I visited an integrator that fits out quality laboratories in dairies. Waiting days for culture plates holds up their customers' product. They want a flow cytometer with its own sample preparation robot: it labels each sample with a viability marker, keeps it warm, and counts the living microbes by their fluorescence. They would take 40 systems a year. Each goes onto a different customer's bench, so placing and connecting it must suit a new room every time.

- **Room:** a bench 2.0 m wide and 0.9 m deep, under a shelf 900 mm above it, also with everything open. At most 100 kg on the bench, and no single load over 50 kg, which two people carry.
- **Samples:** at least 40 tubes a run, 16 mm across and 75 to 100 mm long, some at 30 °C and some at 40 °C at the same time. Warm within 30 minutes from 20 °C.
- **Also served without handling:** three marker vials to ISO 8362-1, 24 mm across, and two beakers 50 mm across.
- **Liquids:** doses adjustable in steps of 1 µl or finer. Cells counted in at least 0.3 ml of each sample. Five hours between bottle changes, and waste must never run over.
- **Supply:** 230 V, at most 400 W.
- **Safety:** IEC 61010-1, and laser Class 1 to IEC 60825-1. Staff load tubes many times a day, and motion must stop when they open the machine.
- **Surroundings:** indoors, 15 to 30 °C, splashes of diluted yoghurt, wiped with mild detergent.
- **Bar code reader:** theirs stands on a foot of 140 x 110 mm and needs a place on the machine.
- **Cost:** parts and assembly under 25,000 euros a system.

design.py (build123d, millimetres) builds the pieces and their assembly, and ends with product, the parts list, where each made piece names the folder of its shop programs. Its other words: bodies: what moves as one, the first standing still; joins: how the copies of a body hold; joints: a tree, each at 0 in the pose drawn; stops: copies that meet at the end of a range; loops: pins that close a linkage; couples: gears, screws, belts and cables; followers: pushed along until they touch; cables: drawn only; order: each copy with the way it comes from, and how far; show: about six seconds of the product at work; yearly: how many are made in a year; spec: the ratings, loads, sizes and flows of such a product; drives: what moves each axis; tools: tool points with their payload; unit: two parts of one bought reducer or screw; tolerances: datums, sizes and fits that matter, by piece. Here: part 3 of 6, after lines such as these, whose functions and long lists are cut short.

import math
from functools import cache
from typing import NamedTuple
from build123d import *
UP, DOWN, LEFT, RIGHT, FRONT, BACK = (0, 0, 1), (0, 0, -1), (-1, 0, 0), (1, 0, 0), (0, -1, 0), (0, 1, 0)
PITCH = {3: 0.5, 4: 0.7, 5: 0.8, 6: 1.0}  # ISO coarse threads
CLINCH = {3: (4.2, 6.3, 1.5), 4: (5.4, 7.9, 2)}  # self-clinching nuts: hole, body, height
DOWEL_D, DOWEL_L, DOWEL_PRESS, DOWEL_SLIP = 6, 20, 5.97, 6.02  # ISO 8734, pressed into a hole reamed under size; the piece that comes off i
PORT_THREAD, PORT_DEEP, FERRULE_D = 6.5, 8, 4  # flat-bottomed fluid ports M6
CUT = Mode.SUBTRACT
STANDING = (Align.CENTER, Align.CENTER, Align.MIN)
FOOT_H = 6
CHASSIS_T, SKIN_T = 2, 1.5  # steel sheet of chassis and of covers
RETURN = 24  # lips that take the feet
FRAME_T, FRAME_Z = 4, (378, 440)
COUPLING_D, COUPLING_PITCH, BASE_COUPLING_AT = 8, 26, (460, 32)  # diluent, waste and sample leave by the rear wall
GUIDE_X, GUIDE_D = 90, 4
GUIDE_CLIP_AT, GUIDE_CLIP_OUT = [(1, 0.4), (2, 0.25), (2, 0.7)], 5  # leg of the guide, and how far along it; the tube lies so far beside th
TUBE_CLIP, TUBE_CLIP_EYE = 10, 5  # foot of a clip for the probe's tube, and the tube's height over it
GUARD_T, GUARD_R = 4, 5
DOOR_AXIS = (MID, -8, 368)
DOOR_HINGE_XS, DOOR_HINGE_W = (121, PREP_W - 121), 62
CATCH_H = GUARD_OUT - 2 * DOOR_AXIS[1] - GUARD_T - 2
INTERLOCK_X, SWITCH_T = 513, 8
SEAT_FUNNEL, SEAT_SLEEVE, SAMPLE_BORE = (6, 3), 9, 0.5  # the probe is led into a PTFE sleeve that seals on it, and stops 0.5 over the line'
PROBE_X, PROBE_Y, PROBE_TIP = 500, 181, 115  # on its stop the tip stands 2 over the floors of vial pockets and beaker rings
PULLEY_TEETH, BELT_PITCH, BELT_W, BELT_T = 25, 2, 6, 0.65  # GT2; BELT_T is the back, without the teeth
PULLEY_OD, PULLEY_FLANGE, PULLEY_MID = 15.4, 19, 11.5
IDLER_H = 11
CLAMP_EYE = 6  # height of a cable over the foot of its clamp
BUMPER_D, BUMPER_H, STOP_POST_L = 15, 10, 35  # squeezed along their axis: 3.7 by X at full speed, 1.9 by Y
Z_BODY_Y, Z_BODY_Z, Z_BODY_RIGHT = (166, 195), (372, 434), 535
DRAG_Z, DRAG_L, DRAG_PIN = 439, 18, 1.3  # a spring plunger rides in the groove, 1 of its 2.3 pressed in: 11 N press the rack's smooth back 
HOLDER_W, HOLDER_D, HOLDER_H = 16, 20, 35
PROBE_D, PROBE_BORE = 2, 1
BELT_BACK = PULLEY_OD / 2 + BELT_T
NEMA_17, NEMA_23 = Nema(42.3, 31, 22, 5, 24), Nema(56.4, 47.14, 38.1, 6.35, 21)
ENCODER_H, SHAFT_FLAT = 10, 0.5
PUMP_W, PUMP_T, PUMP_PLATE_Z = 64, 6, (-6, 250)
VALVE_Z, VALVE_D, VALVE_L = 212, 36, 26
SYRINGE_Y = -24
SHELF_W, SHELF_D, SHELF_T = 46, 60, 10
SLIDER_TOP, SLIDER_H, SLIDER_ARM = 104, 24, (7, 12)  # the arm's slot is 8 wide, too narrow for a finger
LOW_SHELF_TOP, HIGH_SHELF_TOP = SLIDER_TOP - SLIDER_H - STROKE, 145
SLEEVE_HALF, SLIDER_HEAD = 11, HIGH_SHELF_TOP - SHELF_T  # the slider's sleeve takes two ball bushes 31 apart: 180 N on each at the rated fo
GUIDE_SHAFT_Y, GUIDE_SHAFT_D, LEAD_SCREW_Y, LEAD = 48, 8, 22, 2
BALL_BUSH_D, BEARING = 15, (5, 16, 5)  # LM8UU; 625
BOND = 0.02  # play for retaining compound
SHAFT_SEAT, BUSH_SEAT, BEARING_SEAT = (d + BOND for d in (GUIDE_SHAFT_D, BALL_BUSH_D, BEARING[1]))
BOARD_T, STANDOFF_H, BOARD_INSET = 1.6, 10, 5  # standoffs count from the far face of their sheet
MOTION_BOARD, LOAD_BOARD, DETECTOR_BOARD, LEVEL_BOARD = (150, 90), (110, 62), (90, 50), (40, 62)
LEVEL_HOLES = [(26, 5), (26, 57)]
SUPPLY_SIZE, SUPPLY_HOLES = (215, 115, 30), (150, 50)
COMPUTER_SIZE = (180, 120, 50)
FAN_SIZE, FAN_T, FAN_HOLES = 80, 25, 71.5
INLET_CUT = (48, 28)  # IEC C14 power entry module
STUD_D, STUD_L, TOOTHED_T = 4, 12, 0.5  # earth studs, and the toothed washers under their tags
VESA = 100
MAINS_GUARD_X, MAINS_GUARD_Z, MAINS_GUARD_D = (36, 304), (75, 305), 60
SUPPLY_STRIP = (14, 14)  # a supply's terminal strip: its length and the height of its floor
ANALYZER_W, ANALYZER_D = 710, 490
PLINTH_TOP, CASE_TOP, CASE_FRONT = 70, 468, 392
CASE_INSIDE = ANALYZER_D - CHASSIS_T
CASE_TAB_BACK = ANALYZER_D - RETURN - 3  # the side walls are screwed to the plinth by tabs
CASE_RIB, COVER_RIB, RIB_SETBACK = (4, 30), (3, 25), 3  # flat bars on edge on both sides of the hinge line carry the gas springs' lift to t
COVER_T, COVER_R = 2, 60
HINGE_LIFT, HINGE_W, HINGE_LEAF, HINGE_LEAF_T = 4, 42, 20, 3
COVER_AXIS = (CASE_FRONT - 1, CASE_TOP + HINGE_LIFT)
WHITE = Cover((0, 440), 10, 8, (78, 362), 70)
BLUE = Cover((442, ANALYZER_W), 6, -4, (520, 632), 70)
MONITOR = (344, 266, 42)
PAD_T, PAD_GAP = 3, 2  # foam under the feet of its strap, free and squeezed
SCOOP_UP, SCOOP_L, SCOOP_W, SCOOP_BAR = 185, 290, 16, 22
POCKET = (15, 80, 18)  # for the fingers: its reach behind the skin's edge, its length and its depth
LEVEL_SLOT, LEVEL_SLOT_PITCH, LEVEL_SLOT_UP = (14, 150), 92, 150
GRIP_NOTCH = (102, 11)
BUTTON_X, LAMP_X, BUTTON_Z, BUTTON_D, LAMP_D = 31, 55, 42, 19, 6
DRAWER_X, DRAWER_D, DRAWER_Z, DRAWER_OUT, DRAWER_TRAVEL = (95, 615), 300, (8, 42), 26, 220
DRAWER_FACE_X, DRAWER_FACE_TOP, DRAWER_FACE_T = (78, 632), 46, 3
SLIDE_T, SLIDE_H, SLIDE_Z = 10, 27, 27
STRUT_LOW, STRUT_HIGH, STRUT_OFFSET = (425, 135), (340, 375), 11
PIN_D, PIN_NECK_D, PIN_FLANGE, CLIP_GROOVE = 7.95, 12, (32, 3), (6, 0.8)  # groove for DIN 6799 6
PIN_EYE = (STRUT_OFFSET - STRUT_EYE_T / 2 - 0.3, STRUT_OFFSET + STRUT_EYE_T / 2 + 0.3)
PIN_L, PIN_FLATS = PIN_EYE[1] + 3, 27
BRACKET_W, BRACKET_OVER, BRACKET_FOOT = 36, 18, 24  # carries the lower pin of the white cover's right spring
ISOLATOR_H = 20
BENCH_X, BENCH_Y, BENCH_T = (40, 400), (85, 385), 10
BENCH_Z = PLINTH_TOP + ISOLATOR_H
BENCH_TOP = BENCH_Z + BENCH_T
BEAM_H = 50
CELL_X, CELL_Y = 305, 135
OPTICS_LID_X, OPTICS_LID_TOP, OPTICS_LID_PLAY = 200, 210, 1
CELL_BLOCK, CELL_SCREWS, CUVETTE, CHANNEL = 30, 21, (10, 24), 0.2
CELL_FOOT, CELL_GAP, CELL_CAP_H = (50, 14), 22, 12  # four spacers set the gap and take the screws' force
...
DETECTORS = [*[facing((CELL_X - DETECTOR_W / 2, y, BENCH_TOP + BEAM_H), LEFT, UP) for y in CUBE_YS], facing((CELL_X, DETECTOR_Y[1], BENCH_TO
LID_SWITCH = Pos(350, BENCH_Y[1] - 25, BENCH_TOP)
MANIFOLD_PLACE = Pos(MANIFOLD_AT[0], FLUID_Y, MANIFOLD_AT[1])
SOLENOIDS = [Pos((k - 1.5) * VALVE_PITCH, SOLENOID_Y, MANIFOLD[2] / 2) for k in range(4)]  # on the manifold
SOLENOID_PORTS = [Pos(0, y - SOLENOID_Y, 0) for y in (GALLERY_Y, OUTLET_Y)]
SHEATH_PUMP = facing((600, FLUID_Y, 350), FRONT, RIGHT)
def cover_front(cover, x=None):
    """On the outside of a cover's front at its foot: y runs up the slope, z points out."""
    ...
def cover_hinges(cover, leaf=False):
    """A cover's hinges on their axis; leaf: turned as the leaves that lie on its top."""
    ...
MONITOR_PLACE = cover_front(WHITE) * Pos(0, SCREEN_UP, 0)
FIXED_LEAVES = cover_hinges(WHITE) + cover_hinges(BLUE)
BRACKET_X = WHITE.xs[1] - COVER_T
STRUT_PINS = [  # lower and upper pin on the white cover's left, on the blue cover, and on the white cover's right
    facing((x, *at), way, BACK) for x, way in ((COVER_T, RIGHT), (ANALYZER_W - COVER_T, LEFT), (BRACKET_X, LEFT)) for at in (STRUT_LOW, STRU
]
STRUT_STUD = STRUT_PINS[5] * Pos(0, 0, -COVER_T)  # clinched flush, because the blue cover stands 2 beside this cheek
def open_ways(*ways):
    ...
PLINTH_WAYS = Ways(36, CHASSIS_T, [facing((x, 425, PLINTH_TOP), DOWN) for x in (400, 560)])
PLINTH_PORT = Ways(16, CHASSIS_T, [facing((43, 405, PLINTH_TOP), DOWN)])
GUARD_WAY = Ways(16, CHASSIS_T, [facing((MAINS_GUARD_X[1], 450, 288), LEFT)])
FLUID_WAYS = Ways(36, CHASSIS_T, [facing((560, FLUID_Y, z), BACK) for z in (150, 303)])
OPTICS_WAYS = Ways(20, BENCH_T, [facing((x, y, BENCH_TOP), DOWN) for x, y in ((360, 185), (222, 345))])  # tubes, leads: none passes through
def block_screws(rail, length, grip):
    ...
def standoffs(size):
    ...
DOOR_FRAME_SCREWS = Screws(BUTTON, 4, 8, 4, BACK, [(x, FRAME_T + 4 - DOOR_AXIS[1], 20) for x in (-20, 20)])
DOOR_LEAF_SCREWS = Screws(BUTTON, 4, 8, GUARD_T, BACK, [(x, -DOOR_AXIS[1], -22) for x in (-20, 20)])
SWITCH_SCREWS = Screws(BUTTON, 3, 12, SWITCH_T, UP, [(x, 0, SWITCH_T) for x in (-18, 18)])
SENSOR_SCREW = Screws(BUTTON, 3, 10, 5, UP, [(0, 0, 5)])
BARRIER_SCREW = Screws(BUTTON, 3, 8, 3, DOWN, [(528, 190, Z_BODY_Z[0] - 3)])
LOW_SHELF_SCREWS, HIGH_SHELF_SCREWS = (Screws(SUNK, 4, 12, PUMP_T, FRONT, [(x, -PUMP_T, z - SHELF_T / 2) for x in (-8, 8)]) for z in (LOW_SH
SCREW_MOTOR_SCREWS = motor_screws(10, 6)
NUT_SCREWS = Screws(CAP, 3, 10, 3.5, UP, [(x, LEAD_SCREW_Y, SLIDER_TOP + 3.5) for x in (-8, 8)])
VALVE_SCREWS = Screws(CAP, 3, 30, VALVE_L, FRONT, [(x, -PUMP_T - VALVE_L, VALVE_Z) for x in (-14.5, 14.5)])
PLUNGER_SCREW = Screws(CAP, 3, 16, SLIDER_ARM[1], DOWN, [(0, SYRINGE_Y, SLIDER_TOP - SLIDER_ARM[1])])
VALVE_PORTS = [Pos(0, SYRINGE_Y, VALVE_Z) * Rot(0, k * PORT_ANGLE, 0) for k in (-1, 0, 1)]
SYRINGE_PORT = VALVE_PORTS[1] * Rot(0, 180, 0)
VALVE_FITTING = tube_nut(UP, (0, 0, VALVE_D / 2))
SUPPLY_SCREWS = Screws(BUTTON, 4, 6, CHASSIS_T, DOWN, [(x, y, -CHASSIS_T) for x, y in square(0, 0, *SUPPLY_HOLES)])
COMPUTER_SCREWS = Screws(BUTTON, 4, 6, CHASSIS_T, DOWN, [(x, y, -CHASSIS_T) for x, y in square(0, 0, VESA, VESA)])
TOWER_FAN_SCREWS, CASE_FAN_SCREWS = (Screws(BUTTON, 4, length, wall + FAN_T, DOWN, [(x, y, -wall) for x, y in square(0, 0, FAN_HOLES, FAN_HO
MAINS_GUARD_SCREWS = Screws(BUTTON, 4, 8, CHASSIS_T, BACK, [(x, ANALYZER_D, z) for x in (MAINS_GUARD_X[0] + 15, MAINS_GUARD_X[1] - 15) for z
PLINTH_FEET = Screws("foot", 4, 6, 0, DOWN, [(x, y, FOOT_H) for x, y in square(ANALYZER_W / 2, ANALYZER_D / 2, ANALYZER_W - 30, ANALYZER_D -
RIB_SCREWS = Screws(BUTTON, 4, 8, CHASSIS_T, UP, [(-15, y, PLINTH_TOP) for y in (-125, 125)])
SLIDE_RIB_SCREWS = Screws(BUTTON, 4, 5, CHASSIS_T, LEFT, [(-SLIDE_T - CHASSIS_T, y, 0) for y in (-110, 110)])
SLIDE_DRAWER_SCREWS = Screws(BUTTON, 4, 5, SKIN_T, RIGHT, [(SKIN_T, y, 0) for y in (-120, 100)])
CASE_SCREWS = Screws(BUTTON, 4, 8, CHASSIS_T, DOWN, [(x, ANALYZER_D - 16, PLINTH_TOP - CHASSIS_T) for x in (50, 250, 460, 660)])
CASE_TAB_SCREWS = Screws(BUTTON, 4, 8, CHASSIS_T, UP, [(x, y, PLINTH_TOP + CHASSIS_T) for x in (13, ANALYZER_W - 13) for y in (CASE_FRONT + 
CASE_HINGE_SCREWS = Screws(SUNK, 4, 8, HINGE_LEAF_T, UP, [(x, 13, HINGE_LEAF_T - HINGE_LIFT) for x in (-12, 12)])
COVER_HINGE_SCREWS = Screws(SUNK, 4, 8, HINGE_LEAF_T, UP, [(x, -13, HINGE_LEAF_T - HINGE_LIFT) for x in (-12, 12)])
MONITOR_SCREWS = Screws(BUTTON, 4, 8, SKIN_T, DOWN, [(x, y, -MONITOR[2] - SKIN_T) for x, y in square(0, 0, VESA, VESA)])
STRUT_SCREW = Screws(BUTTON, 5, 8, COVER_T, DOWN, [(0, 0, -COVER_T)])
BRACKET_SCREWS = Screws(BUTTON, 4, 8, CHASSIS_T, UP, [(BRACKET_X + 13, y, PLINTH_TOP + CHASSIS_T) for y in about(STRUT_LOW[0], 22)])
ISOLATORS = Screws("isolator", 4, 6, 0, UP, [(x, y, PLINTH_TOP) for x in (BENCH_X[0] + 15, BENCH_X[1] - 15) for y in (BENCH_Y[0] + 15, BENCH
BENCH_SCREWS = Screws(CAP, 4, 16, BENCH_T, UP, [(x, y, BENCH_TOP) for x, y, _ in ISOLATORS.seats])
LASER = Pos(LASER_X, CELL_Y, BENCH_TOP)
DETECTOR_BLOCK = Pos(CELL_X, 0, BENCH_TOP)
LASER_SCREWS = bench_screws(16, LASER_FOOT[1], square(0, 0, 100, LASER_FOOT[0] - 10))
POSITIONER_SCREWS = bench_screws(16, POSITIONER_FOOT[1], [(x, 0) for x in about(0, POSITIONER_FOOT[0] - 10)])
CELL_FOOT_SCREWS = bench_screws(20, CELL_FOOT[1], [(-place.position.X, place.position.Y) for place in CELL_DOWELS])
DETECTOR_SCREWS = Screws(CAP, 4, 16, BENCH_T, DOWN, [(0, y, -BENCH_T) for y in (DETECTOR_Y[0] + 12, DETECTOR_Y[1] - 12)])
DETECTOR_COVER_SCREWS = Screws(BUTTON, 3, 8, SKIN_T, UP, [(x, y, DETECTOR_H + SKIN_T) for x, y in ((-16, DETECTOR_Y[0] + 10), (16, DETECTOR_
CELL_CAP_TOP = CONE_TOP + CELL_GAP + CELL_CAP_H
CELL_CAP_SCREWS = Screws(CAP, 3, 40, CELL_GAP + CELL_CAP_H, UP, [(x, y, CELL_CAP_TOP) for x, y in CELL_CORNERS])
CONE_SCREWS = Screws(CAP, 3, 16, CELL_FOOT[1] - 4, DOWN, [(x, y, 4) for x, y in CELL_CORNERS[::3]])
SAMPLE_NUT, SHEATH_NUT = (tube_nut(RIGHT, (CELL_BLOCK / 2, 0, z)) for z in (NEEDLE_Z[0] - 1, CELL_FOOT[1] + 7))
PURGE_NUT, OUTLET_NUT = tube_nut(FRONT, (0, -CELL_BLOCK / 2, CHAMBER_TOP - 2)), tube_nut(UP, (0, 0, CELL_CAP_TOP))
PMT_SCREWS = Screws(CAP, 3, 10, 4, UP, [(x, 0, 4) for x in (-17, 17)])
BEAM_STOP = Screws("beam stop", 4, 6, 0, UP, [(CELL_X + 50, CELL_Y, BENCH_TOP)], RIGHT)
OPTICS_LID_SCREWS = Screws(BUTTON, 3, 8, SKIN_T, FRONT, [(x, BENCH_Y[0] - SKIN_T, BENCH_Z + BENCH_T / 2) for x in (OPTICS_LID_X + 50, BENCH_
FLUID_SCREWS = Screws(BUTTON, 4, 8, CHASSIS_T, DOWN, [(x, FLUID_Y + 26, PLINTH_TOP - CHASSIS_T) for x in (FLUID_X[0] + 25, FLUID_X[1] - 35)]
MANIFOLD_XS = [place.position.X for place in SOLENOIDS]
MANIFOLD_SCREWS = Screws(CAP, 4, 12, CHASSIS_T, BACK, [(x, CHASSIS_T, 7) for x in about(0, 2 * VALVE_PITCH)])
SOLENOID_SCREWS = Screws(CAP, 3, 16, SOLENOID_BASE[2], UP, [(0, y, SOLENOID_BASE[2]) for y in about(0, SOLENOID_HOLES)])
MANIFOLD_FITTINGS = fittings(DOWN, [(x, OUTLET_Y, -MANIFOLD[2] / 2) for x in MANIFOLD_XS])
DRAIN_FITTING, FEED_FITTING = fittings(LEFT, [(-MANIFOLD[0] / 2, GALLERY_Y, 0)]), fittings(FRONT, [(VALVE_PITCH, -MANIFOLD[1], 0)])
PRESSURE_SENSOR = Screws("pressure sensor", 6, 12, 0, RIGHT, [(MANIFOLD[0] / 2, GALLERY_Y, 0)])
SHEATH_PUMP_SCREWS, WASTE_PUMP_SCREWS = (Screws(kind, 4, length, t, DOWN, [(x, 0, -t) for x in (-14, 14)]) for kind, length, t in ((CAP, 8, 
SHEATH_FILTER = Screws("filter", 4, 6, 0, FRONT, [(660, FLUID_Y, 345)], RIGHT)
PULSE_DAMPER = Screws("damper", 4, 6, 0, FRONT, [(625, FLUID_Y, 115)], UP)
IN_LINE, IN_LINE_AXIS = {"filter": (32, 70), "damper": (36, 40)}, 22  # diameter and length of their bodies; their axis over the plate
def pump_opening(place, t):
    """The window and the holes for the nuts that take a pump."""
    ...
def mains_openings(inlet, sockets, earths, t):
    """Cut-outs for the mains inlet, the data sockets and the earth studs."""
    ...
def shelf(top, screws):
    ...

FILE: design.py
@cache
def make_motor_shelf():
    with BuildPart() as plate:
        shelf(HIGH_SHELF_TOP, HIGH_SHELF_SCREWS)
        bore(SHAFT_SEAT, (0, GUIDE_SHAFT_Y, HIGH_SHELF_TOP - SHELF_T), UP, SHELF_T, 0.5)
        bore(NEMA_17.pilot + 0.1, SCREW_MOTOR.position, DOWN, SHELF_T, 0.5)
        clearance(SCREW_MOTOR_SCREWS.at(SCREW_MOTOR), sunk=SHELF_T)
    return plate.part


@cache
def make_slider():
    arm, body, low = SLIDER_ARM[0] / 2, 15, SLIDER_TOP - SLIDER_H

    def half(way):
        return [(way * arm, SYRINGE_Y - 6, 3), (way * arm, 8, 4.5), (way * body, 8, 3), (way * body, GUIDE_SHAFT_Y + SLEEVE_HALF, 3)]

    with BuildPart() as slider:
        prism("Z", half(1) + half(-1)[::-1], (low, SLIDER_TOP))
        block(about(0, 2 * body), (SYRINGE_Y - 6, 3), (low, SLIDER_TOP - SLIDER_ARM[1]), CUT)
        prism("Z", rounded(about(0, 2 * body), about(GUIDE_SHAFT_Y, 2 * SLEEVE_HALF), 3), (SLIDER_TOP, SLIDER_HEAD))
        for z, way in ((SLIDER_HEAD, DOWN), (low, UP)):
            bore(BUSH_SEAT, (0, GUIDE_SHAFT_Y, z), way, SLIDER_HEAD - low, 0.5)
        bore(10.5, (0, LEAD_SCREW_Y, SLIDER_TOP), DOWN, SLIDER_H)
        clearance(PLUNGER_SCREW)
        tapped(NUT_SCREWS)
    return slider.part


# ================================================================ analyzer: plinth, drawer and rear case
@cache
def make_plinth():
    with BuildPart() as plinth:
        add(facing((0, ANALYZER_D, PLINTH_TOP), DOWN, RIGHT) * tray(ANALYZER_W, ANALYZER_D, CHASSIS_T, dict.fromkeys("WESN", PLINTH_TOP - FOOT_H), "WE"))
        left, right, top = DRAWER_FACE_X[0] + 3, DRAWER_FACE_X[1] - 3, DRAWER_FACE_TOP - 2
        prism("Y", [(left, FOOT_H), (right, FOOT_H), (right, top, 2), (left, top, 2)], (0, CHASSIS_T), CUT)
        for x, d in ((BUTTON_X, BUTTON_D), (LAMP_X, LAMP_D)):
            bore(d, (x, 0, BUTTON_Z), BACK, CHASSIS_T)
        open_ways(PLINTH_WAYS, PLINTH_PORT)
        holes_at(COUPLING_D, CHASSIS_T, *PLINTH_COUPLINGS)
        holes_at(STUD_D, CHASSIS_T, PLINTH_EARTH)
        clearance(CASE_SCREWS, FLUID_SCREWS, *RIB_SCREWS.each(RIBS))
        clinched(PLINTH_FEET, ISOLATORS, CASE_TAB_SCREWS, BRACKET_SCREWS, t=CHASSIS_T)
    return plinth.part


@cache
def make_drawer_rib():
    top = PLINTH_TOP - CHASSIS_T
    with BuildPart() as rib:
        folded("Y", [(0, SLIDE_Z - SLIDE_H / 2), (0, top), (-24, top)], CHASSIS_T, CHASSIS_T, about(0, DRAWER_D))
        clearance(SLIDE_RIB_SCREWS.at(Pos(SLIDE_T, 0, SLIDE_Z)))
        clinched(RIB_SCREWS, t=CHASSIS_T)
    return rib.part


@cache
def make_drawer():
    with BuildPart() as drawer:
        add(Pos(DRAWER_X[0], 0, DRAWER_Z[0]) * tray(DRAWER_X[1] - DRAWER_X[0], DRAWER_D + 6, SKIN_T, dict.fromkeys("WEN", DRAWER_Z[1] - DRAWER_Z[0])))
        left, right = about(ANALYZER_W / 2, GRIP_NOTCH[0])
        prism("Z", [(left, 0), (right, 0), (right, 20, 4), (left, 20, 4)], (DRAWER_Z[0], DRAWER_Z[0] + SKIN_T), CUT)
        clearance(*SLIDE_DRAWER_SCREWS.each(SLIDES))
    return drawer.part


@cache
def make_drawer_face():
    (left, right), grip, notch = DRAWER_FACE_X, about(ANALYZER_W / 2, GRIP_NOTCH[0]), FOOT_H + GRIP_NOTCH[1] + 2
    with BuildPart() as face:
        prism("Y", [(left, FOOT_H, 2), (grip[0], FOOT_H), (grip[0], notch, 4), (grip[1], notch, 4), (grip[1], FOOT_H), (right, FOOT_H, 2), (right, DRAWER_FACE_TOP, 2), (left, DRAWER_FACE_TOP, 2)], (-DRAWER_FACE_T, 0))
    return face.part


@cache
def make_rear_case():
    deep, ys = ANALYZER_D - CASE_FRONT, (CASE_INSIDE, ANALYZER_D)
    with BuildPart() as case:
        add(facing((0, ANALYZER_D, PLINTH_TOP), FRONT, RIGHT) * tray(ANALYZER_W, CASE_TOP - PLINTH_TOP, CHASSIS_T, {"W": deep, "E": deep, "N": deep, "S": RETURN}))
        for x, way in ((0, 1), (ANALYZER_W, -1)):  # tabs, each with a relief behind it
            block((x, x + way * CHASSIS_T), (CASE_FRONT, CASE_TAB_BACK + CHASSIS_T), (PLINTH_TOP, PLINTH_TOP + 3 * CHASSIS_T), CUT)
            folded("Y", [(x, PLINTH_TOP + RETURN), (x, PLINTH_TOP), (x + way * RETURN, PLINTH_TOP)][::way], CHASSIS_T, CHASSIS_T, (CASE_FRONT, CASE_TAB_BACK))
        vents((175, 271), (92, 132), ys, 9)
        bore(FAN_SIZE - 6, CASE_FAN.position, RIGHT, CHASSIS_T)
        mains_openings(CASE_INLET, [CASE_SOCKET, READER_SOCKET], CASE_EARTHS, CHASSIS_T)
        clearance(SUPPLY_SCREWS.at(CASE_SUPPLY), COMPUTER_SCREWS.at(COMPUTER), CASE_FAN_SCREWS.at(CASE_FAN), MAINS_GUARD_SCREWS, CASE_TAB_SCREWS, *STRUT_SCREW.each(STRUT_PINS[:4:2]))
        boards = [standoffs(size).at(place) for size, place in zip((MOTION_BOARD, LOAD_BOARD, DETECTOR_BOARD), CASE_BOARDS)]
        clinched(CASE_SCREWS, *CASE_HINGE_SCREWS.each(FIXED_LEAVES), *boards, t=CHASSIS_T)
    return case.part


@cache
def make_case_rib():
    front, top = COVER_AXIS[0] + RIB_SETBACK, CASE_TOP - CHASSIS_T
    with BuildPart() as rib:
        block((CHASSIS_T, ANALYZER_W - CHASSIS_T), (front, front + CASE_RIB[0]), (top - CASE_RIB[1], top))
    return rib.part


@cache
def make_mains_guard():
    """Over inlet and supply, because the covers open without a tool; air comes in from the case's vents and leaves by its slots."""
    (left, right), (low, high), front = MAINS_GUARD_X, MAINS_GUARD_Z, CASE_INSIDE - MAINS_GUARD_D
    with BuildPart() as guard:
        add(facing((right, front, low), BACK, LEFT) * tray(right - left, high - low, CHASSIS_T, dict.fromkeys("WEN", MAINS_GUARD_D), "WE"))
        vents((left + 24, left + 192), (high - 75, high - 15), (front, front + CHASSIS_T), 15)
        open_ways(GUARD_WAY)
        holes_at(STUD_D, CHASSIS_T, GUARD_EARTH)
        clinched(MAINS_GUARD_SCREWS, t=CHASSIS_T)
    return guard.part


# ================================================================ analyzer: covers
def cover_line(cover, inset=0):
    """Foot, shoulder and rear edge of a cover's skin as (y, z), inset from its outside."""
    front = Plane(cover_front(cover)).offset(-inset)
    top = Plane(cover_hinges(cover, True)[0]).offset(-HINGE_LIFT - inset)
    rise = (top.origin - front.origin).dot(top.z_dir) / front.y_dir.dot(top.z_dir)
    return [(p.Y, p.Z) for p in (front.origin, front.origin + front.y_dir * rise, top.origin - top.y_dir * 1.5)]


def cover_skin(cover):
    folded("X", cover_line(cover)[::-1], COVER_T, COVER_R - COVER_T, cover.xs)
    clinched(*COVER_HINGE_SCREWS.each(cover_hinges(cover, True)), t=COVER_T)


def cover_cheek(cover, x):
    """A flat side, welded inside the skin's edge; the cover stands on it when shut."""
    foot, shoulder, rear = cover_line(cover, COVER_T)
    toe = foot[0] + (PLINTH_TOP - foot[1]) * math.tan(math.radians(cover.lean))
    prism("X", [(toe, PLINTH_TOP), (rear[0], PLINTH_TOP, 2), rear, (*shoulder, COVER_R - COVER_T)], (x, x + COVER_T))


def cover_rib(cover):
    """Under the skin's rear edge, from cheek to cheek, about the axis of the first hinge"""
    (left, right), x, top = cover.xs, cover.hinges[0], -HINGE_LIFT - COVER_T
    with BuildPart() as rib:
        block((left + COVER_T - x, right - COVER_T - x), (-RIB_SETBACK - COVER_RIB[0], -RIB_SETBACK), (top - COVER_RIB[1], top))
    return rib.part


@cache
def make_white_rib():
    return cover_rib(WHITE)


@cache
def make_blue_rib():
    return cover_rib(BLUE)


def scoop_notch(place):
    """The crescent that the finger scoop takes from an edge; place has x across the edge and z through the sheet."""
    half = SCOOP_L / 2
    with BuildSketch() as crescent:
        with BuildLine():
            ThreePointArc((0, -half), (-SCOOP_W, 0), (0, half))
            Polyline((0, half), (1, half), (1, -half), (0, -half))
        make_face()
    extrude(place * crescent.sketch, amount=COVER_T + 1, both=True, mode=CUT)


SCOOP = cover_front(WHITE, WHITE.xs[1]) * Pos(0, SCOOP_UP, 0)


@cache
def make_white_skin():
    with BuildPart() as skin:
        cover_skin(WHITE)
        extrude(MONITOR_PLACE * outline(rounded(about(0, MONITOR[0] + 2), about(0, MONITOR[1] + 2), 2)), amount=COVER_T, both=True, mode=CUT)
        scoop_notch(SCOOP)
    return skin.part


@cache
def make_white_left_cheek():
    with BuildPart() as cheek:
        cover_cheek(WHITE, WHITE.xs[0])
        clearance(STRUT_SCREW.at(STRUT_PINS[1]))
    return cheek.part


@cache
def make_white_right_cheek():
    with BuildPart() as cheek:
        cover_cheek(WHITE, WHITE.xs[1] - COVER_T)
        scoop_notch(SCOOP * Rot(0, -90, 0))
        holes_at(STRUT_SCREW.d, COVER_T, STRUT_STUD)
    return cheek.part


@cache
def make_finger_scoop():
    """Fills the corner behind both crescents; in its middle the fingers hook behind the skin."""
    deep = (SCOOP_W - COVER_T) / math.sqrt(2)
    chord = SCOOP_L * math.sqrt(1 - COVER_T / SCOOP_W)
    radius = (chord**2 / 4 + deep**2) / (2 * deep)
    with BuildPart() as scoop:
        block((-COVER_T - SCOOP_BAR, -COVER_T), about(0, SCOOP_L + 10), (-COVER_T - SCOOP_BAR, -COVER_T))
        block((-SCOOP_W - POCKET[0] - 3, -COVER_T), about(0, POCKET[1] + 6), (-COVER_T - SCOOP_BAR, -COVER_T))
        prism("Y", rounded((-SCOOP_W - POCKET[0], -2 * COVER_T), (-COVER_T - POCKET[2], -2 * COVER_T), 3), about(0, POCKET[1]), CUT)
        with Locations(Pos(-COVER_T, 0, -COVER_T) * Rot(0, -45, 0) * Pos(radius - deep, 0, 0)):
            Cylinder(radius, 3 * SCOOP_BAR, mode=CUT)
    return scoop.part


@cache
def make_blue_skin():
    left, right = about(0, GRIP_NOTCH[0])
    with BuildPart() as skin:
        cover_skin(BLUE)
        with BuildSketch(Plane(cover_front(BLUE))):
            with Locations((0, LEVEL_SLOT_UP)), GridLocations(LEVEL_SLOT_PITCH, 0, 2, 1):
                SlotOverall(LEVEL_SLOT[1], LEVEL_SLOT[0], rotation=90)
            add(outline([(left, -1), (right, -1), (right, GRIP_NOTCH[1], 4), (left, GRIP_NOTCH[1], 4)]))
        extrude(amount=COVER_T + 1, both=True, mode=CUT)
    return skin.part


@cache
def make_blue_left_cheek():
    with BuildPart() as cheek:
        cover_cheek(BLUE, BLUE.xs[0])
    return cheek.part


@cache
def make_blue_right_cheek():
    with BuildPart() as cheek:
        cover_cheek(BLUE, BLUE.xs[1] - COVER_T)
        clearance(STRUT_SCREW.at(STRUT_PINS[3]))
    return cheek.part


@cache
def make_level_window():
    with BuildPart() as window:
        prism("Z", rounded(about(0, LEVEL_SLOT[0] + 20), about(LEVEL_SLOT_UP, LEVEL_SLOT[1] + 20), 4), (-COVER_T - GUARD_T, -COVER_T))
    return window.part


STRAP_SIDE, STRAP_FOOT, STRAP_W = MONITOR[1] / 2 + 5, 18, VESA + 24


@cache
def make_monitor_strap():
    side, back, foot = STRAP_SIDE, -MONITOR[2] - SKIN_T, -COVER_T - PAD_GAP - SKIN_T
    with BuildPart() as strap:
        folded("Y", [(-side - STRAP_FOOT, foot), (-side, foot), (-side, back), (side, back), (side, foot), (side + STRAP_FOOT, foot)], SKIN_T, SKIN_T, about(0, STRAP_W))
        clearance(MONITOR_SCREWS)
    return strap.part


@cache
def make_strut_pin():
    """Carries an eye of the stay wire on its neck, and one of the gas spring between the neck and a circlip; a spanner holds it by its flats."""
    with BuildPart() as pin:
        rod(PIN_FLANGE[0], (0, 0, 0), UP, PIN_FLANGE[1])
        block(about(0, PIN_FLATS), about(0, PIN_FLANGE[0]), (0, PIN_FLANGE[1]), Mode.INTERSECT)
        rod(PIN_NECK_D, (0, 0, 0), UP, PIN_EYE[0])
        rod(PIN_D, (0, 0, 0), UP, PIN_L)
        with Locations((0, 0, PIN_EYE[1])):
            Cylinder(PIN_D, CLIP_GROOVE[1], align=STANDING, mode=CUT)
            Cylinder(CLIP_GROOVE[0] / 2, CLIP_GROOVE[1], align=STANDING)
        tapped(STRUT_SCREW)
    return pin.part


@cache
def make_strut_bracket():
    line = [(BRACKET_X, STRUT_LOW[1] + BRACKET_OVER), (BRACKET_X, PLINTH_TOP), (BRACKET_X + BRACKET_FOOT, PLINTH_TOP)]
    with BuildPart() as bracket:
        folded("Y", line, CHASSIS_T, CHASSIS_T, about(STRUT_LOW[0], BRACKET_W))
        fillet(bracket.edges().filter_by(Axis.X).group_by(Axis.Z)[-1], 6)
        clearance(BRACKET_SCREWS, STRUT_SCREW.at(STRUT_PINS[4]))
    return bracket.part


@cache
def make_optical_plate():
    with BuildPart() as plate:
        block(BENCH_X, BENCH_Y, (BENCH_Z, BENCH_TOP))
        open_ways(OPTICS_WAYS)
        holes_at(DOWEL_PRESS, BENCH_T, *[CELL * place for place in CELL_DOWELS])
        clearance(BENCH_SCREWS, DETECTOR_SCREWS.at(DETECTOR_BLOCK))
        tapped(LASER_SCREWS.at(LASER), CELL_FOOT_SCREWS.at(CELL), *POSITIONER_SCREWS.each(POSITIONERS), BEAM_STOP, SWITCH_SCREWS.at(LID_SWITCH), through=BENCH_T)
        tapped(OPTICS_LID_SCREWS)
    return plate.part


@cache
def make_optics_lid():
    """Its left wall stands on the plate, the others hang over the plate's edges; it lifts straight off."""
    right, front, back = BENCH_X[1] + OPTICS_LID_PLAY + SKIN_T, BENCH_Y[0] - SKIN_T, BENCH_Y[1] + OPTICS_LID_PLAY + SKIN_T
    walls = {"W": OPTICS_LID_TOP - BENCH_TOP, **dict.fromkeys("ESN", OPTICS_LID_TOP - BENCH_Z)}
    with BuildPart() as lid:
        add(facing((OPTICS_LID_X, back, OPTICS_LID_TOP), DOWN, RIGHT) * tray(right - OPTICS_LID_X, back - front, SKIN_T, walls))
        bore(8, (OPTICS_LID_X, CELL_Y, BENCH_TOP + BEAM_H), RIGHT, SKIN_T)  # for the beam
        clearance(OPTICS_LID_SCREWS)
    return lid.part


@cache
def make_injector_foot():
    """Holds the needle. With the objective unscrewed, the whole flow cell lifts off its dowels for cleaning, and comes back to the same place."""
    length, high = CELL_FOOT
    with BuildPart() as foot:
        prism("Z", rounded(about(0, CELL_BLOCK), about(0, length), 2), (0, high))
        rod(CHAMBER_D - 0.05, (0, 0, high), UP, SPIGOT_H)
        with Locations(facing((0, 0, high + SPIGOT_H), DOWN)):
            add(drill(NEEDLE_D + 0.05, high + SPIGOT_H - NEEDLE_Z[0] + 2), mode=CUT)
        flat_ports(SAMPLE_NUT, d=1.5, depth=CELL_BLOCK / 2)
        dowel_seats(high, *[place * Pos(0, 0, BENCH_T) for place in CELL_DOWELS])
        clearance(CELL_FOOT_SCREWS)
        clearance(CONE_SCREWS, sunk=high - CONE_SCREWS.grip)
    return foot.part


def cell_block(outer, inner, way):
    """An end of the flow cell; way leads into it from the face that takes the quartz, whose square seat sets it to the beam."""
    prism("Z", rounded(about(0, CELL_BLOCK), about(0, CELL_BLOCK), 2), (outer, inner))
    block(about(0, CELL_SEAT[0]), about(0, CELL_SEAT[0]), (inner, inner + way[2] * CELL_SEAT[1]), CUT)
    for x, y in square(0, 0, CELL_SEAT[0] - 2, CELL_SEAT[0] - 2):  # reliefs for its corners
        bore(3, (x, y, inner), way, CELL_SEAT[1])
    bore(RING_SEAT[0], (0, 0, inner), way, CELL_SEAT[1] + RING_SEAT[1])
    bore(THROAT_D, (0, 0, inner), way, abs(inner - outer))


@cache
def make_sheath_cone():
    """Sheath fluid enters low, rises round the needle, and narrows in the cone; air and clogs leave by the purge port."""
    foot, taper = CELL_FOOT[1], (CHAMBER_D - THROAT_D) / 2 / math.tan(math.radians(CONE_ANGLE / 2))
    with BuildPart() as cone:
        cell_block(foot, CONE_TOP, DOWN)
        bore(FOOT_RING_SEAT[0], (0, 0, foot), UP, FOOT_RING_SEAT[1])
        bore(CHAMBER_D, (0, 0, foot), UP, CHAMBER_TOP - foot)
        with Locations((0, 0, CHAMBER_TOP)):
            Cone(CHAMBER_D / 2, THROAT_D / 2, taper, align=STANDING, mode=CUT)
        flat_ports(SHEATH_NUT, PURGE_NUT, d=THROAT_D, depth=CELL_BLOCK / 2)
        tapped(CONE_SCREWS, CELL_CAP_SCREWS)
    return cone.part

@cache
def make_waste_cap():
    with BuildPart() as cap:
        cell_block(CELL_CAP_TOP, CELL_CAP_TOP - CELL_CAP_H, UP)
        clearance(CELL_CAP_SCREWS)
        flat_ports(OUTLET_NUT, d=THROAT_D, depth=CELL_CAP_H)
    return cap.part


@cache
def make_detector_block():
    with BuildPart() as housing:
        prism("Z", rounded(about(0, DETECTOR_W), DETECTOR_Y, 2), (0, DETECTOR_H))
        for y in CUBE_YS:
            prism("Z", rounded(about(0, CUBE_POCKET[0]), about(y, CUBE_POCKET[1]), 4.5), (BEAM_H - CUBE / 2, DETECTOR_H), CUT)
        bore(LIGHT_BORE, (0, DETECTOR_Y[1], BEAM_H), FRONT, DETECTOR_Y[1] - DETECTOR_Y[0])
        for port in (*DETECTORS, FIELD_STOP):
            place = DETECTOR_BLOCK.inverse() * port
            bore(LIGHT_BORE, place.position, turned(place, DOWN), DETECTOR_W / 2)
            bore(FILTER[0] + 0.2, place.position, turned(place, DOWN), FILTER[1])
        tapped(*PMT_SCREWS.each([DETECTOR_BLOCK.inverse() * port for port in DETECTORS]), DETECTOR_SCREWS, DETECTOR_COVER_SCREWS)
    return housing.part


@cache
def make_detector_cover():
    with BuildPart() as cover:
        prism("Z", rounded(about(0, DETECTOR_W), DETECTOR_Y, 2), (DETECTOR_H, DETECTOR_H + SKIN_T))
        clearance(DETECTOR_COVER_SCREWS)
    return cover.part


@cache
def make_fluidics_plate():
    with BuildPart() as plate:
        add(facing((FLUID_X[1], FLUID_Y, PLINTH_TOP), BACK, LEFT) * tray(FLUID_X[1] - FLUID_X[0], FLUID_TOP - PLINTH_TOP, CHASSIS_T, dict.fromkeys("WES", FLUID_RIM)))
        edge = FLUID_Y + FLUID_RIM
        prism("X", [(edge - RIM_TAPER[0], FLUID_TOP), (edge, FLUID_TOP), (edge, FLUID_TOP - RIM_TAPER[1])], FLUID_X, CUT)
        pump_opening(SAMPLE_PUMP, CHASSIS_T)
        open_ways(FLUID_WAYS)
        clearance(MANIFOLD_SCREWS.at(MANIFOLD_PLACE), SHEATH_PUMP_SCREWS.at(SHEATH_PUMP))
        clinched(FLUID_SCREWS, SHEATH_FILTER, PULSE_DAMPER, t=CHASSIS_T)
    return plate.part


@cache
def make_manifold():
    """Each valve has its seat in itself, and joins a port from a gallery to one that leads to the fitting below. The cell's outlet and purge port
    open into the left gallery, which drains; the right one is fed from the front, and gives sheath fluid to the cell and to the sample valve."""
    with BuildPart() as manifold:
        block(about(0, MANIFOLD[0]), (-MANIFOLD[1], 0), about(0, MANIFOLD[2]))
        for x in MANIFOLD_XS:
            for y in (GALLERY_Y, OUTLET_Y):
                bore(VALVE_PORT_D, (x, y, MANIFOLD[2] / 2), DOWN, MANIFOLD[2] / 2)
        bore(2, FEED_FITTING.seats[0], BACK, MANIFOLD[1] + GALLERY_Y)
        with Locations(*MANIFOLD_FITTINGS.beyond()):  # the tap drill goes on to meet the port
            add(drill(MANIFOLD_FITTINGS.d - PITCH[MANIFOLD_FITTINGS.d], MANIFOLD[2] / 2), mode=CUT)
        with Locations(*DRAIN_FITTING.beyond(), *PRESSURE_SENSOR.beyond()):
            add(drill(GALLERY_D, (MANIFOLD[0] - VALVE_PITCH) / 2 + 2), mode=CUT)
        tapped(*SOLENOID_SCREWS.each(SOLENOIDS), MANIFOLD_FITTINGS, MANIFOLD_SCREWS, DRAIN_FITTING, FEED_FITTING, PRESSURE_SENSOR)
    return manifold.part


# ================================================================ bare boards
def bare_board(size, holes):
    with BuildPart() as board:
        prism("Z", rounded((0, size[0]), (0, size[1])), (0, BOARD_T))
        with Locations(*[(x, y, BOARD_T) for x, y in holes]):
            Hole(1.6)
    return board.part


@cache
def make_motion_board():
    return bare_board(MOTION_BOARD, board_holes(MOTION_BOARD))


@cache
def make_load_board():
    return bare_board(LOAD_BOARD, board_holes(LOAD_BOARD))


@cache
def make_detector_board():
    return bare_board(DETECTOR_BOARD, board_holes(DETECTOR_BOARD))


@cache
def make_level_board():
    return bare_board(LEVEL_BOARD, LEVEL_HOLES)


# ================================================================ bought parts
def hexagon(across, z, length, mode=Mode.ADD):
    with BuildSketch(Plane.XY.offset(z)) as flats:
        RegularPolygon(across / 2, 6, major_radius=False)
    extrude(flats.sketch, amount=length, mode=mode)


def threaded(*joints, depth):
    """The tapped holes of a bought part."""
    tapped(*joints, through=depth)


@cache
def fastener(kind, d, length):
    """A screw, or a part with a stud, whose head bears on z = 0."""
    with BuildPart() as part:
        rod(d, (0, 0, 0), DOWN, length)
        if kind == CAP:
            rod(1.5 * d + 1, (0, 0, 0), UP, d)
            hexagon(d - (0.5 if d == 3 else 1), d, -0.6 * d, CUT)
        elif kind == BUTTON:
            with BuildSketch(Plane.XZ):
                with BuildLine():
                    Polyline((0.95 * d, 0.08 * d), (0.95 * d, 0), (0, 0), (0, 0.55 * d), (0.4 * d, 0.55 * d))
                    ThreePointArc((0.4 * d, 0.55 * d), (0.72 * d, 0.37 * d), (0.95 * d, 0.08 * d))
                make_face()
            revolve(axis=Axis.Z)
            hexagon(d / 2 + 0.5, 0.55 * d, -0.35 * d, CUT)
        elif kind == SUNK:
            with Locations(facing((0, 0, 0), DOWN)):
                Cone(SUNK_D * d / 2, d / 2, (SUNK_D - 1) * d / 2, align=STANDING)
            hexagon(d / 2 + 0.5, 0, -0.4 * d, CUT)
        elif kind == GRUB:
            hexagon(d / 2, 0, -1.2, CUT)
        elif kind == "foot":
            Cone(12, 10.5, FOOT_H, align=STANDING)
        elif kind == "knob":
            Cone(5, 10, 5, align=STANDING)
            rod(20, (0, 0, 5), UP, 7)
            fillet(part.edges().sort_by(Axis.Z)[-1], 2)
        elif kind == "low knob":
            rod(16, (0, 0, 0), UP, 5)
            fillet(part.edges().sort_by(Axis.Z)[-1], 1.5)
        elif kind == "striker":
            rod(16, (0, 0, 0), UP, 2)
        elif kind == "bumper":
            rod(BUMPER_D, (0, 0, 0), UP, BUMPER_H)
        elif kind == "post":
            hexagon(8, 0, STOP_POST_L)
            bore(d, (0, 0, STOP_POST_L), DOWN, 8)
        elif kind == "clamp":
            add(make_cable_clamp())
        elif kind == "isolator":
            rod(20, (0, 0, 0), UP, ISOLATOR_H)
            bore(d, (0, 0, ISOLATOR_H), DOWN, 8)
        elif kind in ("fitting", "probe nut"):
            hexagon(9, 0, 9)
            bore(PROBE_D, (0, 0, 9), DOWN, length + 9)
        elif kind == "tube grip":
            hexagon(8, 0, 7)
            bore(PROBE_D, (0, 0, 7), DOWN, length + 7)
        elif kind == "needle seat":
            hexagon(9, 0, 9)
            with Locations(facing((0, 0, 9), DOWN)):
                Cone(SEAT_FUNNEL[0] / 2, PROBE_D / 2, SEAT_FUNNEL[1], align=STANDING, mode=CUT)
            bore(PROBE_D, (0, 0, 9), DOWN, SEAT_FUNNEL[1] + SEAT_SLEEVE)
            bore(SAMPLE_BORE, (0, 0, 9), DOWN, length + 9)
            bore(PROBE_D, (0, 0, -length), UP, length / 2)
        elif kind == "tube nut":
            hexagon(7, 0, 9)
            rod(FERRULE_D, (0, 0, 0), DOWN, PORT_DEEP + 1)
            bore(PROBE_D, (0, 0, 9), DOWN, PORT_DEEP + 10)
        elif kind == "pressure sensor":
            hexagon(14, 0, 6)
            rod(14, (0, 0, 6), UP, 16)
            bore(2, (0, 0, 0), DOWN, length)
        elif kind == "cut-out":
            hexagon(16, 0, 3)
            rod(15, (0, 0, 3), UP, 7)
        elif kind == "thermistor":
            hexagon(7, 0, 8)
        elif kind == "beam stop":
            rod(6, (0, 0, 0), UP, BEAM_H - 8)
            block((-5, 5), (-8, 8), about(BEAM_H, 16))
            bore(8, (-5, 0, BEAM_H), RIGHT, 8)
        elif kind in IN_LINE:
            across, long = IN_LINE[kind]
            rod(12, (0, 0, 0), UP, 8)
            rod(across, (0, -long / 2, IN_LINE_AXIS), BACK, long)
            rod(8, (0, -long / 2 - 10, IN_LINE_AXIS), BACK, long + 20)
            bore(PROBE_D, (0, -long / 2 - 10, IN_LINE_AXIS), BACK, long + 20)
    return part.part


@cache
def make_nut():  # ISO 4032 M4
    with BuildPart() as nut:
        hexagon(7, 0, 3.2)
        bore(4, (0, 0, 0), UP, 3.2)
    return nut.part


@cache
def dowel_pin(length):  # its lead is at z = 0
    with BuildPart() as pin:
        rod(DOWEL_D, (0, 0, 1.2), UP, length - 1.2)
        fillet(pin.edges().sort_by(Axis.Z)[-1], 0.5)
        Cone(DOWEL_D / 2 - 0.3, DOWEL_D / 2, 1.2, align=STANDING)
    return pin.part


@cache
def sleeve(outside, inside, length):
    """A bush, spacer, bearing ring, lens or shaft."""
    with BuildPart() as ring:
        rod(outside, (0, 0, 0), UP, length)
        if inside:
            bore(inside, (0, 0, 0), UP, length)
    return ring.part


@cache
def slab(length, width, high):
    with BuildPart() as piece:
        Box(length, width, high, align=STANDING)
    return piece.part


@cache
def grommet(d, t):
    with BuildPart() as ring:
        rod(d, (0, 0, 0), UP, t)
        for z, way in ((0, DOWN), (t, UP)):
            rod(d + 4, (0, 0, z), way, 1.5)
        bore(d - 2.5, (0, 0, -1.5), UP, t + 3)
    return ring.part


@cache
def clinch_nut(d):
    shank, body, high = CLINCH[d]
    with BuildPart() as nut:
        rod(body, (0, 0, 0), UP, high)
        rod(shank, (0, 0, 0), DOWN, 0.9)
        bore(d, (0, 0, high), DOWN, high + 0.9)
    return nut.part


@cache
def make_cable_clamp():
    """The cable runs along x."""
    with BuildPart() as clamp:
        Box(16, 16, 2, align=STANDING)
        rod(10, (-3, 0, CLAMP_EYE), RIGHT, 6)
        bore(7, (-3, 0, CLAMP_EYE), RIGHT, 6)
    return clamp.part


@cache
def make_tube_clip():
    """The tube runs along x, and is pressed in through the slit."""
    with BuildPart() as clip:
        Box(TUBE_CLIP, TUBE_CLIP, 1.5, align=STANDING)
        Box(6, 4, TUBE_CLIP_EYE + 1.5, align=STANDING)
        bore(PROBE_D, (-3, 0, TUBE_CLIP_EYE), RIGHT, 6)
        block((-3, 3), about(0, 1.4), (TUBE_CLIP_EYE, TUBE_CLIP_EYE + 1.5), CUT)
    return clip.part


@cache
def make_guide_clip():
    """The rod runs along z, and the tube beside it at -x."""
    with BuildPart() as clip:
        with BuildSketch():
            for x, d, slit, way in ((0, GUIDE_D, 3.2, 1), (-GUIDE_CLIP_OUT, PROBE_D, 1.4, -1)):
                with Locations((x, 0)):
                    Circle(d / 2 + 1.2)
                    Circle(d / 2, mode=CUT)
                with Locations((x + way * d, 0)):
                    Rectangle(2 * d, slit, mode=CUT)
        extrude(amount=3, both=True)
    return clip.part


@cache
def make_solenoid_valve():
    """Its two ports open in its base; its seat and diaphragm are not drawn"""
    with BuildPart() as valve:
        Box(*SOLENOID_BASE, align=STANDING)
        with Locations((0, 0, SOLENOID_BASE[2])):
            Box(*SOLENOID_COIL, align=STANDING)
        holes_at(*VALVE_RING_SEAT, *SOLENOID_PORTS)
        holes_at(VALVE_PORT_D, SOLENOID_BASE[2] / 2, *SOLENOID_PORTS)
        clearance(SOLENOID_SCREWS)
    return valve.part


@cache
def make_spring_plunger():  # its socket is at z = 0
    with BuildPart() as body:
        rod(5, (0, 0, 0), DOWN, DRAG_L)
        hexagon(1.5, 0, -1.5, CUT)
        rod(2.4, (0, 0, -DRAG_L), DOWN, DRAG_PIN)
    return body.part


@cache
def make_circlip():  # DIN 6799, for a groove of 6
    with BuildPart() as clip:
        rod(12.2, (0, 0, 0), UP, 0.7)
        bore(6, (0, 0, 0), UP, 0.7)
        block((-2.6, 2.6), (0, 7), (0, 0.7), CUT)
    return clip.part


@cache
def stepper(nema, length, encoder, shaft):
    """A stepper's case, its face on z = 0; the leads leave at -y."""
    holes = square(0, 0, nema.holes, nema.holes)
    with BuildPart() as motor:
        block(about(0, nema.side), about(0, nema.side), (-length, 0))
        chamfer(motor.edges().filter_by(Axis.Z), 4)
        rod(nema.pilot, (0, 0, 0), UP, 1.6)
        for x, y in holes:
            if nema == NEMA_23:
                bore(5.1, (x, y, 0), DOWN, 5)
                block((x - math.copysign(4.8, x), 2 * x), (y - math.copysign(4.8, y), 2 * y), (-length, -5), CUT)
            else:
                bore(3, (x, y, 0), DOWN, 4.5)
        if encoder:
            rod(30, (0, 0, -length), DOWN, ENCODER_H)
        bore(shaft + 0.1, (0, 0, 1.6), DOWN, length - 2)
    return motor.part


@cache
def motor_shaft(nema):
    with BuildPart() as shaft:
        rod(nema.shaft - 0.02, (0, 0, nema.reach), DOWN, nema.reach + 26)
        block((nema.shaft / 2 - SHAFT_FLAT, nema.shaft), about(0, nema.shaft), (3, nema.reach), CUT)
    return shaft.part


LEAD_SCREW_L = HIGH_SHELF_TOP - LOW_SHELF_TOP + 1


@cache
def make_lead_screw():  # Tr8 x 2, its foot turned down for the bearing
    with BuildPart() as screw:
        rod(8, (0, 0, -26), UP, LEAD_SCREW_L + 26)
        rod(BEARING[0] - BOND, (0, 0, LEAD_SCREW_L), UP, BEARING[2] + 1)
    return screw.part


@cache
def make_lead_nut():
    with BuildPart() as nut:
        rod(22, (0, LEAD_SCREW_Y, SLIDER_TOP), UP, NUT_SCREWS.grip)
        rod(10.2, (0, LEAD_SCREW_Y, SLIDER_TOP), DOWN, 11.5)
        bore(8, (0, LEAD_SCREW_Y, SLIDER_TOP + NUT_SCREWS.grip), DOWN, 15)
        clearance(NUT_SCREWS)
    return nut.part


def rail_section(rail, length, play):
    w, waist, h = rail.width / 2 + play, 0.42 * rail.width + play, rail.high
    side = [(w, 0), (w, 0.45 * h), (waist, 0.58 * h), (waist, 0.68 * h), (w, 0.8 * h), (w, h + play)]
    return "X", side + [(-y, z) for y, z in side[::-1]], about(0, length)


@cache
def profile_rail(rail, length):
    with BuildPart() as bar:
        prism(*rail_section(rail, length, 0))
        with Locations(*[(x, 0, rail.high) for x in rail_holes(rail, length)]):
            CounterBoreHole(1.75, 3, rail.sink)
    return bar.part


@cache
def rail_block(rail):
    with BuildPart() as carriage:
        block(about(0, rail.steel_l), about(0, rail.block_w), (rail.top / 4, rail.top))
        block(about(0, rail.block_l), about(0, rail.block_w - 1), (rail.top / 4, rail.top - 0.5))
        prism(*rail_section(rail, rail.block_l, 0.08), CUT)
        threaded(block_screws(rail, 0, 0), depth=rail.deep)
    return carriage.part


def belt_wheel(z):
    """Teeth between two flanges, about the height z."""
    with BuildSketch(Plane.XY.offset(z)) as teeth:
        Circle(PULLEY_OD / 2)
        with PolarLocations(PULLEY_OD / 2 - 0.15, PULLEY_TEETH):
            Circle(0.6, mode=CUT)
    extrude(teeth.sketch, amount=3.5, both=True)
    for way in (UP, DOWN):
        rod(PULLEY_FLANGE, (0, 0, z + 3.5 * way[2]), way, 1)


@cache
def pulley(nema):
    with BuildPart() as wheel:
        rod(17, (0, 0, 0), UP, PULLEY_MID - 4.5)
        belt_wheel(PULLEY_MID)
        bore(nema.shaft, (0, 0, 0), UP, PULLEY_MID + 4.5)
        bore(3, (0, 0, 3.5), RIGHT, 9)
    return wheel.part


@cache
def make_idler():
    with BuildPart() as wheel:
        belt_wheel(IDLER_H / 2)
        bore(10.06, (0, 0, 0), UP, IDLER_H)
    return wheel.part


@cache
def make_idler_hub():
    with BuildPart() as hub:
        rod(10, (0, 0, 0), UP, IDLER_H)
        for z in (0, IDLER_H - 0.9):
            rod(12, (0, 0, z), UP, 0.9)
        bore(5.1, (0, 0, 0), UP, IDLER_H)
    return hub.part


@cache
def timing_belt(span):
    """A belt round two wheels, the second along +x; drawn closed and without its teeth"""
    with BuildPart() as belt:
        with BuildSketch():
            with Locations((span / 2, 0)):
                SlotCenterToCenter(span, 2 * BELT_BACK)
                SlotCenterToCenter(span, PULLEY_OD, mode=CUT)
        extrude(amount=BELT_W / 2, both=True)
    return belt.part


@cache
def make_home_sensor():
    with BuildPart() as sensor:
        block((-5, 16), (-5, 5), (0, SENSOR_SCREW.grip))
        bore(4, (10, 0, SENSOR_SCREW.grip), DOWN, 0.5)
        clearance(SENSOR_SCREW)
    return sensor.part


@cache
def make_light_barrier():
    flag, top = PROBE_Y + HOLDER_D / 2 + 0.5, Z_BODY_Z[0]
    with BuildPart() as barrier:
        block((512, 534), about(flag, 14), (top - BARRIER_SCREW.grip, top))
        block((512, 521), about(flag, 14), (top - 14, top))
        block((512, 521), about(flag, 5), (top - 14, top - BARRIER_SCREW.grip), CUT)
        clearance(BARRIER_SCREW)
    return barrier.part


@cache
def make_valve():
    with BuildPart() as valve:
        rod(VALVE_D, (0, -PUMP_T, VALVE_Z), FRONT, VALVE_L)
        bore(14.06, (0, -PUMP_T, VALVE_Z), FRONT, VALVE_L - 3)
        flat_ports(*VALVE_FITTING.each([*VALVE_PORTS, SYRINGE_PORT]), d=1.5, depth=VALVE_D / 2)
        clearance(VALVE_SCREWS)
    return valve.part


@cache
def make_valve_plug():
    flat = NEMA_17.shaft / 2 - SHAFT_FLAT
    with BuildPart() as plug:
        rod(14, (0, 0, PUMP_T + 0.2), UP, VALVE_L - 3.4)
        bore(NEMA_17.shaft, (0, 0, PUMP_T), UP, NEMA_17.reach - PUMP_T + 0.5)
        block((flat, 4), (-2, 2), (PUMP_T + 0.2, NEMA_17.reach + 1))
    return plug.part


SYRINGE_TOP, SYRINGE_L, SYRINGE_BORE = VALVE_Z - VALVE_D / 2 - VALVE_FITTING.grip, 78, 4.6  # 1 ml in 60 mm


@cache
def make_syringe():
    """Its PTFE tip seals on the floor of the valve's port; its shoulder stays clear."""
    tip = PORT_DEEP + VALVE_FITTING.grip
    with BuildPart() as barrel:
        rod(9, (0, 0, SYRINGE_TOP), DOWN, SYRINGE_L)
        rod(12, (0, 0, SYRINGE_TOP), DOWN, 10)
        rod(6, (0, 0, SYRINGE_TOP), UP, VALVE_FITTING.length)
        rod(FERRULE_D, (0, 0, SYRINGE_TOP), UP, tip)
        bore(SYRINGE_BORE, (0, 0, SYRINGE_TOP - SYRINGE_L), UP, SYRINGE_L - 4)
        bore(1.5, (0, 0, SYRINGE_TOP + tip), DOWN, tip + 4)
    return barrel.part


@cache
def make_plunger():
    with BuildPart() as plunger:
        rod(9, (0, 0, SLIDER_TOP), UP, 8)
        rod(SYRINGE_BORE - 0.06, (0, 0, SLIDER_TOP), UP, SYRINGE_TOP - SLIDER_TOP - 5)
        bore(3, (0, 0, SLIDER_TOP), UP, 6)
    return plunger.part


@cache
def make_door_hinge():
    """The half that is screwed inside the blue frame; the axis is x."""
    inside, half = FRAME_T - DOOR_AXIS[1], DOOR_HINGE_W / 2
    with BuildPart() as leaf:
        block((-half, half), (inside, inside + DOOR_FRAME_SCREWS.grip), (-2, 28))
        for xs in ((-half, -16), (16, half)):
            rod(12, (xs[0], 0, 0), RIGHT, xs[1] - xs[0])
            block(xs, (3, inside), (-2, 5))
        rod(5, (-half, 0, 0), RIGHT, 2 * half)
        clearance(DOOR_FRAME_SCREWS)
    return leaf.part


@cache
def make_door_leaf():
    face, half = -GUARD_T - DOOR_AXIS[1], DOOR_HINGE_W / 2
    with BuildPart() as leaf:
        prism("Y", [(-half, -7), (-half + 3, -30, 4), (half - 3, -30, 4), (half, -7)], (face - 5, face))
        block((-15.9, 15.9), (face - 5, face), (-8, 0))
        rod(12, (-15.9, 0, 0), RIGHT, 31.8)
        bore(5, (-half, 0, 0), RIGHT, 2 * half)
        threaded(DOOR_LEAF_SCREWS, depth=5)
    return leaf.part


@cache
def make_cover_hinge():
    half, zs = HINGE_W / 2, (-HINGE_LIFT, HINGE_LEAF_T - HINGE_LIFT)
    with BuildPart() as leaf:
        block((-half, half), (4.4, HINGE_LEAF), zs)
        for xs in ((-half, -10), (10, half)):
            rod(7.6, (xs[0], 0, 0), RIGHT, xs[1] - xs[0])
            block(xs, (1.5, 5), zs)
        rod(3.5, (-half, 0, 0), RIGHT, HINGE_W)
        clearance(CASE_HINGE_SCREWS)
    return leaf.part


@cache
def make_cover_leaf():
    half, zs = HINGE_W / 2, (-HINGE_LIFT, HINGE_LEAF_T - HINGE_LIFT)
    with BuildPart() as leaf:
        block((-half, half), (-HINGE_LEAF, -4.4), zs)
        block((-9.9, 9.9), (-5, -1.5), zs)
        rod(7.6, (-9.9, 0, 0), RIGHT, 19.8)
        bore(3.5, (-half, 0, 0), RIGHT, HINGE_W)
        clearance(COVER_HINGE_SCREWS)
    return leaf.part


@cache
def make_door_catch():
    with BuildPart() as catch:
        rod(22, (0, 0, 0), UP, CATCH_H)
        fillet(catch.edges().sort_by(Axis.Z)[-1], 2)
        bore(4, (0, 0, 0), UP, 7.5)
    return catch.part


@cache
def make_door_switch():
    with BuildPart() as switch:
        prism("Z", rounded((-25, 25), (-22, 8), 3), (0, SWITCH_T))
        bore(4.1, (0, -22, SWITCH_T / 2), BACK, 10)
        clearance(SWITCH_SCREWS)
    return switch.part


@cache
def make_lid_switch():
    with BuildPart() as switch:
        prism("Z", rounded((-25, 25), (-6, 18), 3), (0, SWITCH_T))
        clearance(SWITCH_SCREWS)
    return switch.part


@cache
def make_lid_knob():
    with BuildPart() as knob:
        Cone(8, 3.5, 4, align=STANDING)
        rod(7, (0, 0, 4), UP, 6)
    return knob.part


@cache
def make_drip_tray():
    length, width, high = TRAY
    with BuildPart() as pan:
        prism("Z", rounded(about(0, length), about(0, width), 12), (0, high))
        prism("Z", rounded(about(0, length - 2 * TRAY_T), about(0, width - 2 * TRAY_T), 12 - TRAY_T), (TRAY_T, high), CUT)
    return pan.part


@cache
def make_tube_eye():
    with BuildPart() as eye:
        rod(8, (0, 0, -8), UP, 12)
        rod(14, (0, -3, 9), BACK, 6)
        bore(GUIDE_D + 0.05, (0, 0, 0), DOWN, 8)
        bore(7, (0, -3, 9), BACK, 6)
    return eye.part


@cache
def bulkhead(t):
    """A tube union or coupling that snaps into a sheet t thick."""
    with BuildPart() as union:
        hexagon(11, 0, 4)
        rod(7, (0, 0, 4), UP, 9)
        rod(COUPLING_D, (0, 0, 0), DOWN, 10)
        with Locations(facing((0, 0, -t), DOWN)):
            Cone(COUPLING_D / 2 + 0.4, COUPLING_D / 2, 3, align=STANDING)
        bore(PROBE_D, (0, 0, 13), DOWN, 23)
    return union.part


@cache
def panel_part(width, high, deep, t, rim=2, proud=2):
    """A part that snaps into a panel t thick from outside; high 0 for a round one."""
    with BuildPart() as part:
        if high:
            prism("Z", rounded(about(0, width + 2 * rim), about(0, high + 2 * rim), 1), (0, proud))
            prism("Z", rounded(about(0, width - 0.1), about(0, high - 0.1), 1), (-deep, 0))
            prism("Y", [(-width / 2 - 0.4, -t), (width / 2 + 0.4, -t), (width / 2 - 0.1, -t - 3), (-width / 2 + 0.1, -t - 3)], about(0, high / 2))
        else:
            rod(width + 2 * rim, (0, 0, 0), UP, proud)
            rod(width - 0.1, (0, 0, 0), DOWN, deep)
            with Locations(facing((0, 0, -t), DOWN)):
                Cone(width / 2 + 0.4, width / 2 - 0.1, 3, align=STANDING)
            bore(width - 3, (0, 0, proud), DOWN, 0.6)
    return part.part


@cache
def mains_inlet(t):
    with BuildPart() as inlet:
        add(panel_part(*INLET_CUT, 45, t))
        prism("Z", [(-21, -9), (3, -9), (3, 3), (-3, 9), (-15, 9), (-21, 3)], (-14, 2), CUT)
        for x, y in ((-16, -2), (-9, 2), (-2, -2)):
            block(about(x, 2), about(y, 4), (-14, -2))
        block((9, 20), (-9, 9), (2, 5))
    return inlet.part


@cache
def make_supply():
    length, width, high = SUPPLY_SIZE
    with BuildPart() as supply:
        Box(length, width, high, align=STANDING)
        block((length / 2 - SUPPLY_STRIP[0], length / 2), about(0, width - 8), (SUPPLY_STRIP[1], high), CUT)
        with Locations((-8, 0, high)), GridLocations(12, 50, 14, 2):
            Box(4, 40, 2, mode=CUT)
        threaded(SUPPLY_SCREWS, depth=5.5)
    return supply.part


@cache
def make_computer():
    with BuildPart() as computer:
        Box(*COMPUTER_SIZE, align=STANDING)
        with Locations((0, 0, COMPUTER_SIZE[2])), GridLocations(12, 0, 14, 1):
            Box(7, COMPUTER_SIZE[1], 16, mode=CUT)
        threaded(COMPUTER_SCREWS, depth=6)
    return computer.part


@cache
def make_fan():
    with BuildPart() as fan:
        prism("Z", rounded(about(0, FAN_SIZE), about(0, FAN_SIZE), 4), (0, FAN_T))
        bore(FAN_SIZE - 4, (0, 0, 0), UP, FAN_T)
        rod(32, (0, 0, 0), UP, FAN_T - 2)
        with PolarLocations(27, 7), Locations(Pos(0, 0, FAN_T / 2) * Rot(35, 0, 0)):
            Box(24, 20, 1.2)
        clearance(TOWER_FAN_SCREWS)
    return fan.part
